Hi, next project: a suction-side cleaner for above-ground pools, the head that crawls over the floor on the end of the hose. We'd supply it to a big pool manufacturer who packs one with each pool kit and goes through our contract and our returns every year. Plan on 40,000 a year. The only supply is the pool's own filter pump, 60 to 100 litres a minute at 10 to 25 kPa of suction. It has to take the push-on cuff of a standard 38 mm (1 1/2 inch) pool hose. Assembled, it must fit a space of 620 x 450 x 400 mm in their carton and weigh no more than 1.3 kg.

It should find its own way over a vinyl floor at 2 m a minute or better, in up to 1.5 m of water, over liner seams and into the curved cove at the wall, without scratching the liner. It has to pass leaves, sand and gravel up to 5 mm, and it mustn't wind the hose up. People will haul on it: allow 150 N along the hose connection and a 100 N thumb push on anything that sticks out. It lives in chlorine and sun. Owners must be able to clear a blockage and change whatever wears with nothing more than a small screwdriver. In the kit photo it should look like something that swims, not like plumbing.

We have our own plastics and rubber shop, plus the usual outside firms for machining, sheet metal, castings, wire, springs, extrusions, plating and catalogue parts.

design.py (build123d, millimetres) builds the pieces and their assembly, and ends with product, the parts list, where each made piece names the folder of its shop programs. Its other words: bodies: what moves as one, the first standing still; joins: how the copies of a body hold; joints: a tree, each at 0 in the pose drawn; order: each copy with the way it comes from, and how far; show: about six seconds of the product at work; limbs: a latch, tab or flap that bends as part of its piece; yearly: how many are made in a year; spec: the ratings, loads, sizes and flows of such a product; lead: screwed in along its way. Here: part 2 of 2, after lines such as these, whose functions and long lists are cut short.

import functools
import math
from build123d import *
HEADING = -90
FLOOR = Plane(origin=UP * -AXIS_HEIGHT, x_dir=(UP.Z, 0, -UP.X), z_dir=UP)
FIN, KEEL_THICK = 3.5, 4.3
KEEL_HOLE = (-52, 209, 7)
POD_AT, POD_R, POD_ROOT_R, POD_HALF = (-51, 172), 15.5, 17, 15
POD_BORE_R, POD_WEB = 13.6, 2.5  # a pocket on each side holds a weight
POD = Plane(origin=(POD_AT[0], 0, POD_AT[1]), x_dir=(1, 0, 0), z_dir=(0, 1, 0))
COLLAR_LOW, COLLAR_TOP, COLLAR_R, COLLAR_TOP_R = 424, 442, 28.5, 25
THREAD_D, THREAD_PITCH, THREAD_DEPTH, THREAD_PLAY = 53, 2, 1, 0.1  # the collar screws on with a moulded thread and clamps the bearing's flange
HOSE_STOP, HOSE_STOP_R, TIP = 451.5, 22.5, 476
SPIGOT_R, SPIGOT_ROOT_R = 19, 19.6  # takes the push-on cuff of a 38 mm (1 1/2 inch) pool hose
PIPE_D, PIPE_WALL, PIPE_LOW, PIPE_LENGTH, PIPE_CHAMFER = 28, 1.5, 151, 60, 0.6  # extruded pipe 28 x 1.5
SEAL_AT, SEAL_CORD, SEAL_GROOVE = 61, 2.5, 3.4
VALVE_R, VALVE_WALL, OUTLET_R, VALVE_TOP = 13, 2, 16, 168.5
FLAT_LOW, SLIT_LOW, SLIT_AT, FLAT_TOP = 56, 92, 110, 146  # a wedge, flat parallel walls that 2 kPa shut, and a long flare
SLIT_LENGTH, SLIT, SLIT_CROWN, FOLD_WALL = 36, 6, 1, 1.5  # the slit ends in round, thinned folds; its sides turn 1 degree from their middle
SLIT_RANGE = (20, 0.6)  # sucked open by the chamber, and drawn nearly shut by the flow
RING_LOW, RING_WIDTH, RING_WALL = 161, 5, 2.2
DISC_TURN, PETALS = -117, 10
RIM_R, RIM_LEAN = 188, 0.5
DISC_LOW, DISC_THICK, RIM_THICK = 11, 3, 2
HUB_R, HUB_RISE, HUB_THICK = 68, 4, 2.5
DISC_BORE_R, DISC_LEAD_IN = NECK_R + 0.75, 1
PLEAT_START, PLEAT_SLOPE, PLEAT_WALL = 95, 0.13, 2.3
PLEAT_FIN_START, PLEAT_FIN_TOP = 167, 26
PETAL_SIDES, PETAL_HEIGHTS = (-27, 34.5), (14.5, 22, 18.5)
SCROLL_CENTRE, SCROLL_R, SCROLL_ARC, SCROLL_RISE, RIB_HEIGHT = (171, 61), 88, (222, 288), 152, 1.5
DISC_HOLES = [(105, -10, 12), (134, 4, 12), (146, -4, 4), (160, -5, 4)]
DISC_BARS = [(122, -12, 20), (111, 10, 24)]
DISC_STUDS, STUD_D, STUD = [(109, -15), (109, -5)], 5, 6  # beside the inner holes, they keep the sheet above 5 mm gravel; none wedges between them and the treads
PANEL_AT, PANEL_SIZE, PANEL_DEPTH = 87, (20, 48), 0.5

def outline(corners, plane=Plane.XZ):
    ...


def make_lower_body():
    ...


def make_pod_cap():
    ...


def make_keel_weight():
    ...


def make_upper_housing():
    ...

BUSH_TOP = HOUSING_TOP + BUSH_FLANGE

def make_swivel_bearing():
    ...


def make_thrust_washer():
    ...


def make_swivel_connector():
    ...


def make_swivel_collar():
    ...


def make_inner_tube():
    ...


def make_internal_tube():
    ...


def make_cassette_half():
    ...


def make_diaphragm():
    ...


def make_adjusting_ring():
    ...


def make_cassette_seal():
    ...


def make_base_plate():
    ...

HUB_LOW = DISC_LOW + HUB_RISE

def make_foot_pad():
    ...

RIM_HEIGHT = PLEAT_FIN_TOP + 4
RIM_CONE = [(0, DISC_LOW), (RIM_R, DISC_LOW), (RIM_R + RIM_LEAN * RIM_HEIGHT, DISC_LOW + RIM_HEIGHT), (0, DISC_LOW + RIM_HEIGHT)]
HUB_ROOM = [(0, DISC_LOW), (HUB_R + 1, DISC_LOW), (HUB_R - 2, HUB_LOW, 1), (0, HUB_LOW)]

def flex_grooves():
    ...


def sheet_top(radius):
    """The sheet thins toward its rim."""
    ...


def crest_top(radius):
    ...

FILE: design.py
@functools.cache
def pleat(drop):
    """A ridge with flanks at 45 degrees that rises toward the rim; lowered by drop, the tunnel under it."""
    end = RIM_R + RIM_LEAN * RIM_HEIGHT
    crest = crest_top(end) - drop
    with BuildPart() as part:
        way = Vector(-1, 0, -PLEAT_SLOPE)
        extrude(outline([(-20, crest - 20), (20, crest - 20), (0, crest)], Plane.YZ.offset(end)), end - PLEAT_START + 15, dir=way.normalized())
    return part.part.rotate(Axis.Z, 180 / PETALS)


def pleat_fin():
    low, top = crest_top(PLEAT_FIN_START) - 1, DISC_LOW + PLEAT_FIN_TOP
    tip = RIM_R + RIM_LEAN * PLEAT_FIN_TOP
    with BuildPart() as part:
        extrude(outline([(-1.1, low), (1.1, low), (0.7, top), (-0.7, top)], Plane.YZ), tip + 1, dir=(1, 0, 0))
        extrude(outline([(PLEAT_FIN_START - 2, low), (tip + 1, low), (tip + 1, top), (tip - 1, top)]), 2, both=True, mode=Mode.INTERSECT)
    return part.part.rotate(Axis.Z, 180 / PETALS)


def petal():
    """An upturned petal, and the scroll rib that braces one of its sides."""
    (left, right), (first, middle, last) = PETAL_SIDES, (DISC_LOW + h for h in PETAL_HEIGHTS)
    inside = [(r - HUB_THICK, z) for r, z in RIM_CONE[1:3]]
    with BuildPart() as blade:
        with BuildSketch(Plane.YZ.offset(RIM_R - 10)):
            with BuildLine():
                top = ThreePointArc((left + 1.5, first), ((left + right) / 2, middle), (right - 0.5, last))
                Polyline(top @ 1, (right, DISC_LOW), (left, DISC_LOW), top @ 0)
            make_face()
        extrude(amount=RIM_HEIGHT, dir=(1, 0, 0))
        revolve(outline([RIM_CONE[0], *inside, RIM_CONE[3]]), Axis.Z, mode=Mode.SUBTRACT)
    with BuildPart() as scroll:
        centre = Axis((*SCROLL_CENTRE, 0), (0, 0, 1))
        section = outline([(SCROLL_R - 1.2, DISC_LOW), (SCROLL_R + 1.2, DISC_LOW), (SCROLL_R + 0.8, first), (SCROLL_R - 0.8, first)], Plane(centre.position, (1, 0, 0), (0, -1, 0)))
        revolve(section.rotate(centre, SCROLL_ARC[0]), centre, SCROLL_ARC[1] - SCROLL_ARC[0])
        end = RIM_R + RIM_LEAN * PETAL_HEIGHTS[0]
        height = [(end, first - 0.5), (SCROLL_RISE, sheet_top(SCROLL_RISE) + RIB_HEIGHT, 30), (0, sheet_top(0) + RIB_HEIGHT)]
        revolve(outline([(0, DISC_LOW), (end, DISC_LOW), *height]), Axis.Z, mode=Mode.INTERSECT)
    return [blade.part, scroll.part]


def on_disc(radius, angle, height):
    """A place in every second petal."""
    return [Rot(0, 0, angle + k * 720 / PETALS) * Pos(radius, 0, height) for k in range(PETALS // 2)]


@functools.cache
def make_finned_disc():
    with BuildPart() as part:
        sheet = [(RIM_R + 5, sheet_top(RIM_R + 5)), (HUB_R + 3, sheet_top(HUB_R + 3), 2), (HUB_R, HUB_LOW + HUB_THICK, 2), (0, HUB_LOW + HUB_THICK)]
        revolve(outline([(0, DISC_LOW), (RIM_R + 5, DISC_LOW), *sheet]), Axis.Z)
        segment = [pleat(0), pleat_fin(), *petal()]
        add([feature.rotate(Axis.Z, k * 360 / PETALS) for k in range(PETALS) for feature in segment])
        for radius, angle, length in DISC_BARS:
            with BuildSketch(*(Plane(place) for place in on_disc(radius, angle, sheet_top(radius) - 0.3))):
                Rectangle(4.5, length)
            extrude(amount=RIB_HEIGHT, taper=40)
        revolve(outline(RIM_CONE), Axis.Z, mode=Mode.INTERSECT)
        add([pleat(PLEAT_WALL).rotate(Axis.Z, k * 360 / PETALS) for k in range(PETALS)], mode=Mode.SUBTRACT)
        revolve(outline(HUB_ROOM), Axis.Z, mode=Mode.SUBTRACT)
        add(flex_grooves(), mode=Mode.SUBTRACT)
        top = HUB_LOW + HUB_THICK
        revolve(outline([(0, HUB_LOW), (DISC_BORE_R, HUB_LOW), (DISC_BORE_R, top - 1.5), (DISC_BORE_R + DISC_LEAD_IN, top), (0, top)]), Axis.Z, mode=Mode.SUBTRACT)
        for radius, angle, d in DISC_HOLES:
            with Locations(*on_disc(radius, angle, DISC_LOW)):
                Cylinder(d / 2, RIM_HEIGHT, mode=Mode.SUBTRACT)
        with Locations(Rot(0, 0, -360 / PETALS) * Pos(PANEL_AT, 0, sheet_top(PANEL_AT))):  # sunk panel that marks the upper side
            Box(*PANEL_SIZE, 2 * PANEL_DEPTH, mode=Mode.SUBTRACT)
        low, root = DISC_LOW - STUD, DISC_LOW + 0.5
        stud = revolve(outline([(0, low), (STUD_D / 2 - 0.1, low, 1), (STUD_D / 2, root), (0, root)]), Axis.Z, mode=Mode.PRIVATE)
        add([place * stud for radius, angle in DISC_STUDS for place in on_disc(radius, angle, 0)])
    return part.part


TUBE = Rot(0, 0, HEADING) * FLOOR.location.inverse()

if __name__ == "__main__":
    assembly = Compound(children=[
        TUBE * make_lower_body(),  # Lower body-1
        TUBE * POD.location * Pos(0, 0, POD_WEB / 2) * make_keel_weight(),  # Keel weight-1
        TUBE * POD.location * Rot(180, 0, 0) * Pos(0, 0, POD_WEB / 2) * make_keel_weight(),  # Keel weight-2
        TUBE * POD.location * Pos(0, 0, POD_HALF) * make_pod_cap(),  # Pod cap-1
        TUBE * POD.location * Rot(180, 0, 0) * Pos(0, 0, POD_HALF) * make_pod_cap(),  # Pod cap-2
        TUBE * make_upper_housing(),  # Upper housing-1
        TUBE * make_swivel_bearing(),  # Swivel bearing-1
        TUBE * Pos(0, 0, BUSH_TOP) * make_thrust_washer(),  # Thrust washer-1
        TUBE * make_swivel_connector(),  # Swivel connector-1
        TUBE * make_swivel_collar(),  # Swivel collar-1
        TUBE * make_inner_tube(),  # Inner tube-1
        TUBE * Pos(0, 0, PIPE_LOW) * make_internal_tube(),  # Internal tube-1
        TUBE * make_diaphragm(),  # Diaphragm-1
        TUBE * Pos(0, 0, RING_LOW) * make_adjusting_ring(),  # Adjusting ring-1
        TUBE * make_cassette_half(),  # Cassette half-1
        TUBE * Rot(0, 0, 180) * make_cassette_half(),  # Cassette half-2
        TUBE * Pos(0, 0, SEAL_AT) * make_cassette_seal(),  # Cassette seal-1
        TUBE * make_base_plate(),  # Base plate-1
        Rot(0, 0, DISC_TURN) * make_finned_disc(),  # Finned disc-1
        Rot(0, 0, HEADING) * make_foot_pad(),  # Foot pad-1
    ])


def way(x, y, z):
    """A direction of the tube's frame, in the product's."""
    return [round(v, 6) for v in (TUBE * Pos(x, y, z)).position - TUBE.position]


def at(x, y, z):
    return [round(v, 3) for v in (TUBE * Pos(x, y, z)).position]


RED, GREY, WHITE = "#7d1216 plastic", "#585a5d plastic", "white plastic"
ABOVE, BELOW = way(0, 0, 1), way(0, 0, -1)
WALL_HALF, WALL_ROOT = SLIT_LENGTH / 6, FLAT_LOW + 2
WALL_OPEN, WALL_SHUT = (math.degrees(math.atan((SLIT - slit) / 2 / (SLIT_AT - WALL_ROOT))) for slit in SLIT_RANGE)

product = {
    "name": "Suction-side pool cleaner",
    "yearly": 40000,
    "pieces": {
        "Lower body": {"folder": "lower_body", "material": "ASA", "finish": RED},
        "Pod cap": {"folder": "pod_cap", "material": "ASA", "finish": RED},
        "Keel weight": {"folder": "keel_weight", "material": "cold-heading steel C10C", "finish": "zinc steel"},
        "Upper housing": {"folder": "upper_housing", "material": "ASA", "finish": RED},
        "Swivel bearing": {"folder": "swivel_bearing", "material": "HDPE", "finish": WHITE},
        "Thrust washer": {"bought": "PTFE thrust washer 43 x 48 x 0.5", "material": "PTFE", "finish": WHITE, "grams": 0.4},
        "Swivel connector": {"folder": "swivel_connector", "material": "ASA", "finish": GREY},
        "Swivel collar": {"folder": "swivel_collar", "material": "PP", "finish": GREY},  # a UV-stabilised grade
        "Inner tube": {"folder": "inner_tube", "material": "ABS", "finish": WHITE},
        "Internal tube": {"folder": "internal_tube", "material": "PVC", "finish": WHITE},
        "Diaphragm": {"folder": "diaphragm", "material": "silicone", "finish": "#d6dc62 plastic"},  # a tear-resistant grade of 50 Shore A
        "Adjusting ring": {"folder": "adjusting_ring", "material": "PP", "finish": WHITE},
        "Cassette half": {"folder": "cassette_half", "material": "ABS", "finish": "light grey plastic"},
        "Cassette seal": {"bought": "ORING 51x2.5", "material": "rubber EPDM"},  # 50 Shore A, so that a hand pushes the cassette in and draws it out
        "Base plate": {"folder": "base_plate", "material": "ASA", "finish": RED},
        "Finned disc": {"folder": "finned_disc", "material": "TPU", "finish": GREY},  # all TPU is a polyether grade of 80 Shore A, which bears pool water
        "Foot pad": {"folder": "foot_pad", "material": "TPU", "finish": GREY},
    },
    "bodies": {"head": ["Lower body-1"], "disc": ["Finned disc-1"], "swivel": ["Swivel connector-1"]},
    "joins": [
        ["Upper housing-1", "Lower body-1", "glue"],  # this and the caps are solvent welds of ASA to ASA
        ["Pod cap-1", "Lower body-1", "glue"],
        ["Pod cap-2", "Lower body-1", "glue"],
        ["Cassette half-1", "Cassette half-2", "snap"],
        ["Base plate-1", "Lower body-1", "snap"],
        ["Foot pad-1", "Lower body-1", "snap"],
        ["Internal tube-1", "Diaphragm-1", "press"],  # the outlet stands at its moulded size; on the pipe it swells and fills ring and cassette
    ],
    "joints": [
        {"name": "disc", "type": "hinge", "on": "head", "moves": "disc", "at": [0, 0, HUB_LOW], "axis": [0, 0, 1]},  # the disc also folds at its pleats
        {"name": "swivel", "type": "hinge", "on": "head", "moves": "swivel", "at": at(0, 0, BUSH_TOP), "axis": ABOVE},
    ],
    "limbs": [
        {"name": name, "of": "Diaphragm-1", "box": [[-WALL_HALF, min(0, side * OUTLET_R), WALL_ROOT], [WALL_HALF, max(0, side * OUTLET_R), SLIT_AT + 1]],
         "at": at(0, side * (VALVE_R - 1.5), WALL_ROOT), "axis": way(side, 0, 0), "range": [WALL_OPEN, WALL_SHUT]}
        for name, side in (("right wall", 1), ("left wall", -1))
    ],
    "order": [
        {"put": ["Lower body-1"]},
        {"put": ["Keel weight-1"], "from": way(0, 1, 0), "travel": 80},
        {"put": ["Pod cap-1"], "from": way(0, 1, 0), "travel": 80},
        {"put": ["Keel weight-2"], "from": way(0, -1, 0), "travel": 80},
        {"put": ["Pod cap-2"], "from": way(0, -1, 0), "travel": 80},
        {"put": ["Upper housing-1"], "from": ABOVE, "travel": 60},
        {"put": ["Inner tube-1"], "from": ABOVE, "travel": 270},
        {"put": ["Swivel bearing-1"], "from": ABOVE, "travel": 40},
        {"put": ["Thrust washer-1"], "from": ABOVE, "travel": 10},
        {"put": ["Swivel connector-1"], "from": ABOVE, "travel": 40},
        {"put": ["Swivel collar-1"], "path": [way(0, 0, 4 * THREAD_PITCH), way(0, 0, 52)], "lead": THREAD_PITCH, "at": at(0, 0, COLLAR_LOW)},
        {"group": "cassette", "steps": [
            {"put": ["Diaphragm-1"]},
            {"put": ["Adjusting ring-1"], "from": ABOVE, "travel": 15},
            {"put": ["Internal tube-1"], "from": ABOVE, "travel": 25},
            {"put": ["Cassette half-1"], "from": way(0, 1, 0), "travel": 35},
            {"put": ["Cassette half-2"], "from": way(0, -1, 0), "travel": 35},
            {"put": ["Cassette seal-1"], "from": BELOW, "travel": 50},
        ]},
        {"put": ["@cassette"], "from": BELOW, "travel": 260},
        {"put": ["Base plate-1"], "from": BELOW, "travel": 90},
        {"put": ["Finned disc-1"], "from": [0, 0, -1], "travel": 35},  # the foot's ramp widens its bore by 1.5 mm on the way
        {"put": ["Foot pad-1"], "from": [0, 0, -1], "travel": 20},
    ],
    # The water column in the inner tube runs on as the slit narrows and sucks it shut; then the chamber's suction pulls it open again.
    "show": [
        {"move": {"right wall": wall, "left wall": wall, "disc": 22.5 * k, "swivel": 30 * k}, "seconds": 0.5, "steady": True}
        for k, wall in enumerate([WALL_OPEN, WALL_SHUT] * 6, 1)
    ],
    # The only supply is the suction of the pool's filter pump, 60 to 100 l/min at 0.1 to 0.25 bar: there are no motors, cables, boards or sensors.
    "spec": {
        "grams": 1100,
        "flows": [{"of": "water", "bar": 0.25, "in": at(0, 0, 15), "out": at(0, 0, TIP - 3), "bore": SLIT}],  # the pad's channels before it are wider; the bore is the slit at rest
        "loads": [
            {"on": "Swivel connector-1", "newtons": 150, "way": ABOVE, "at": at(SPIGOT_R, 0, TIP - 10)},
            {"on": "Lower body-1", "newtons": 100, "way": way(0, -1, 0), "at": at(KEEL_HOLE[0], KEEL_THICK / 2, KEEL_HOLE[1] + 8)},
            {"on": "Upper housing-1", "newtons": 100, "way": way(0, -1, 0), "at": at(50, FIN / 2, 300)},
            {"on": "Lower body-1", "newtons": 100, "way": way(-1, 0, 0), "at": at(22, 76, 40)},
        ],
    },
}
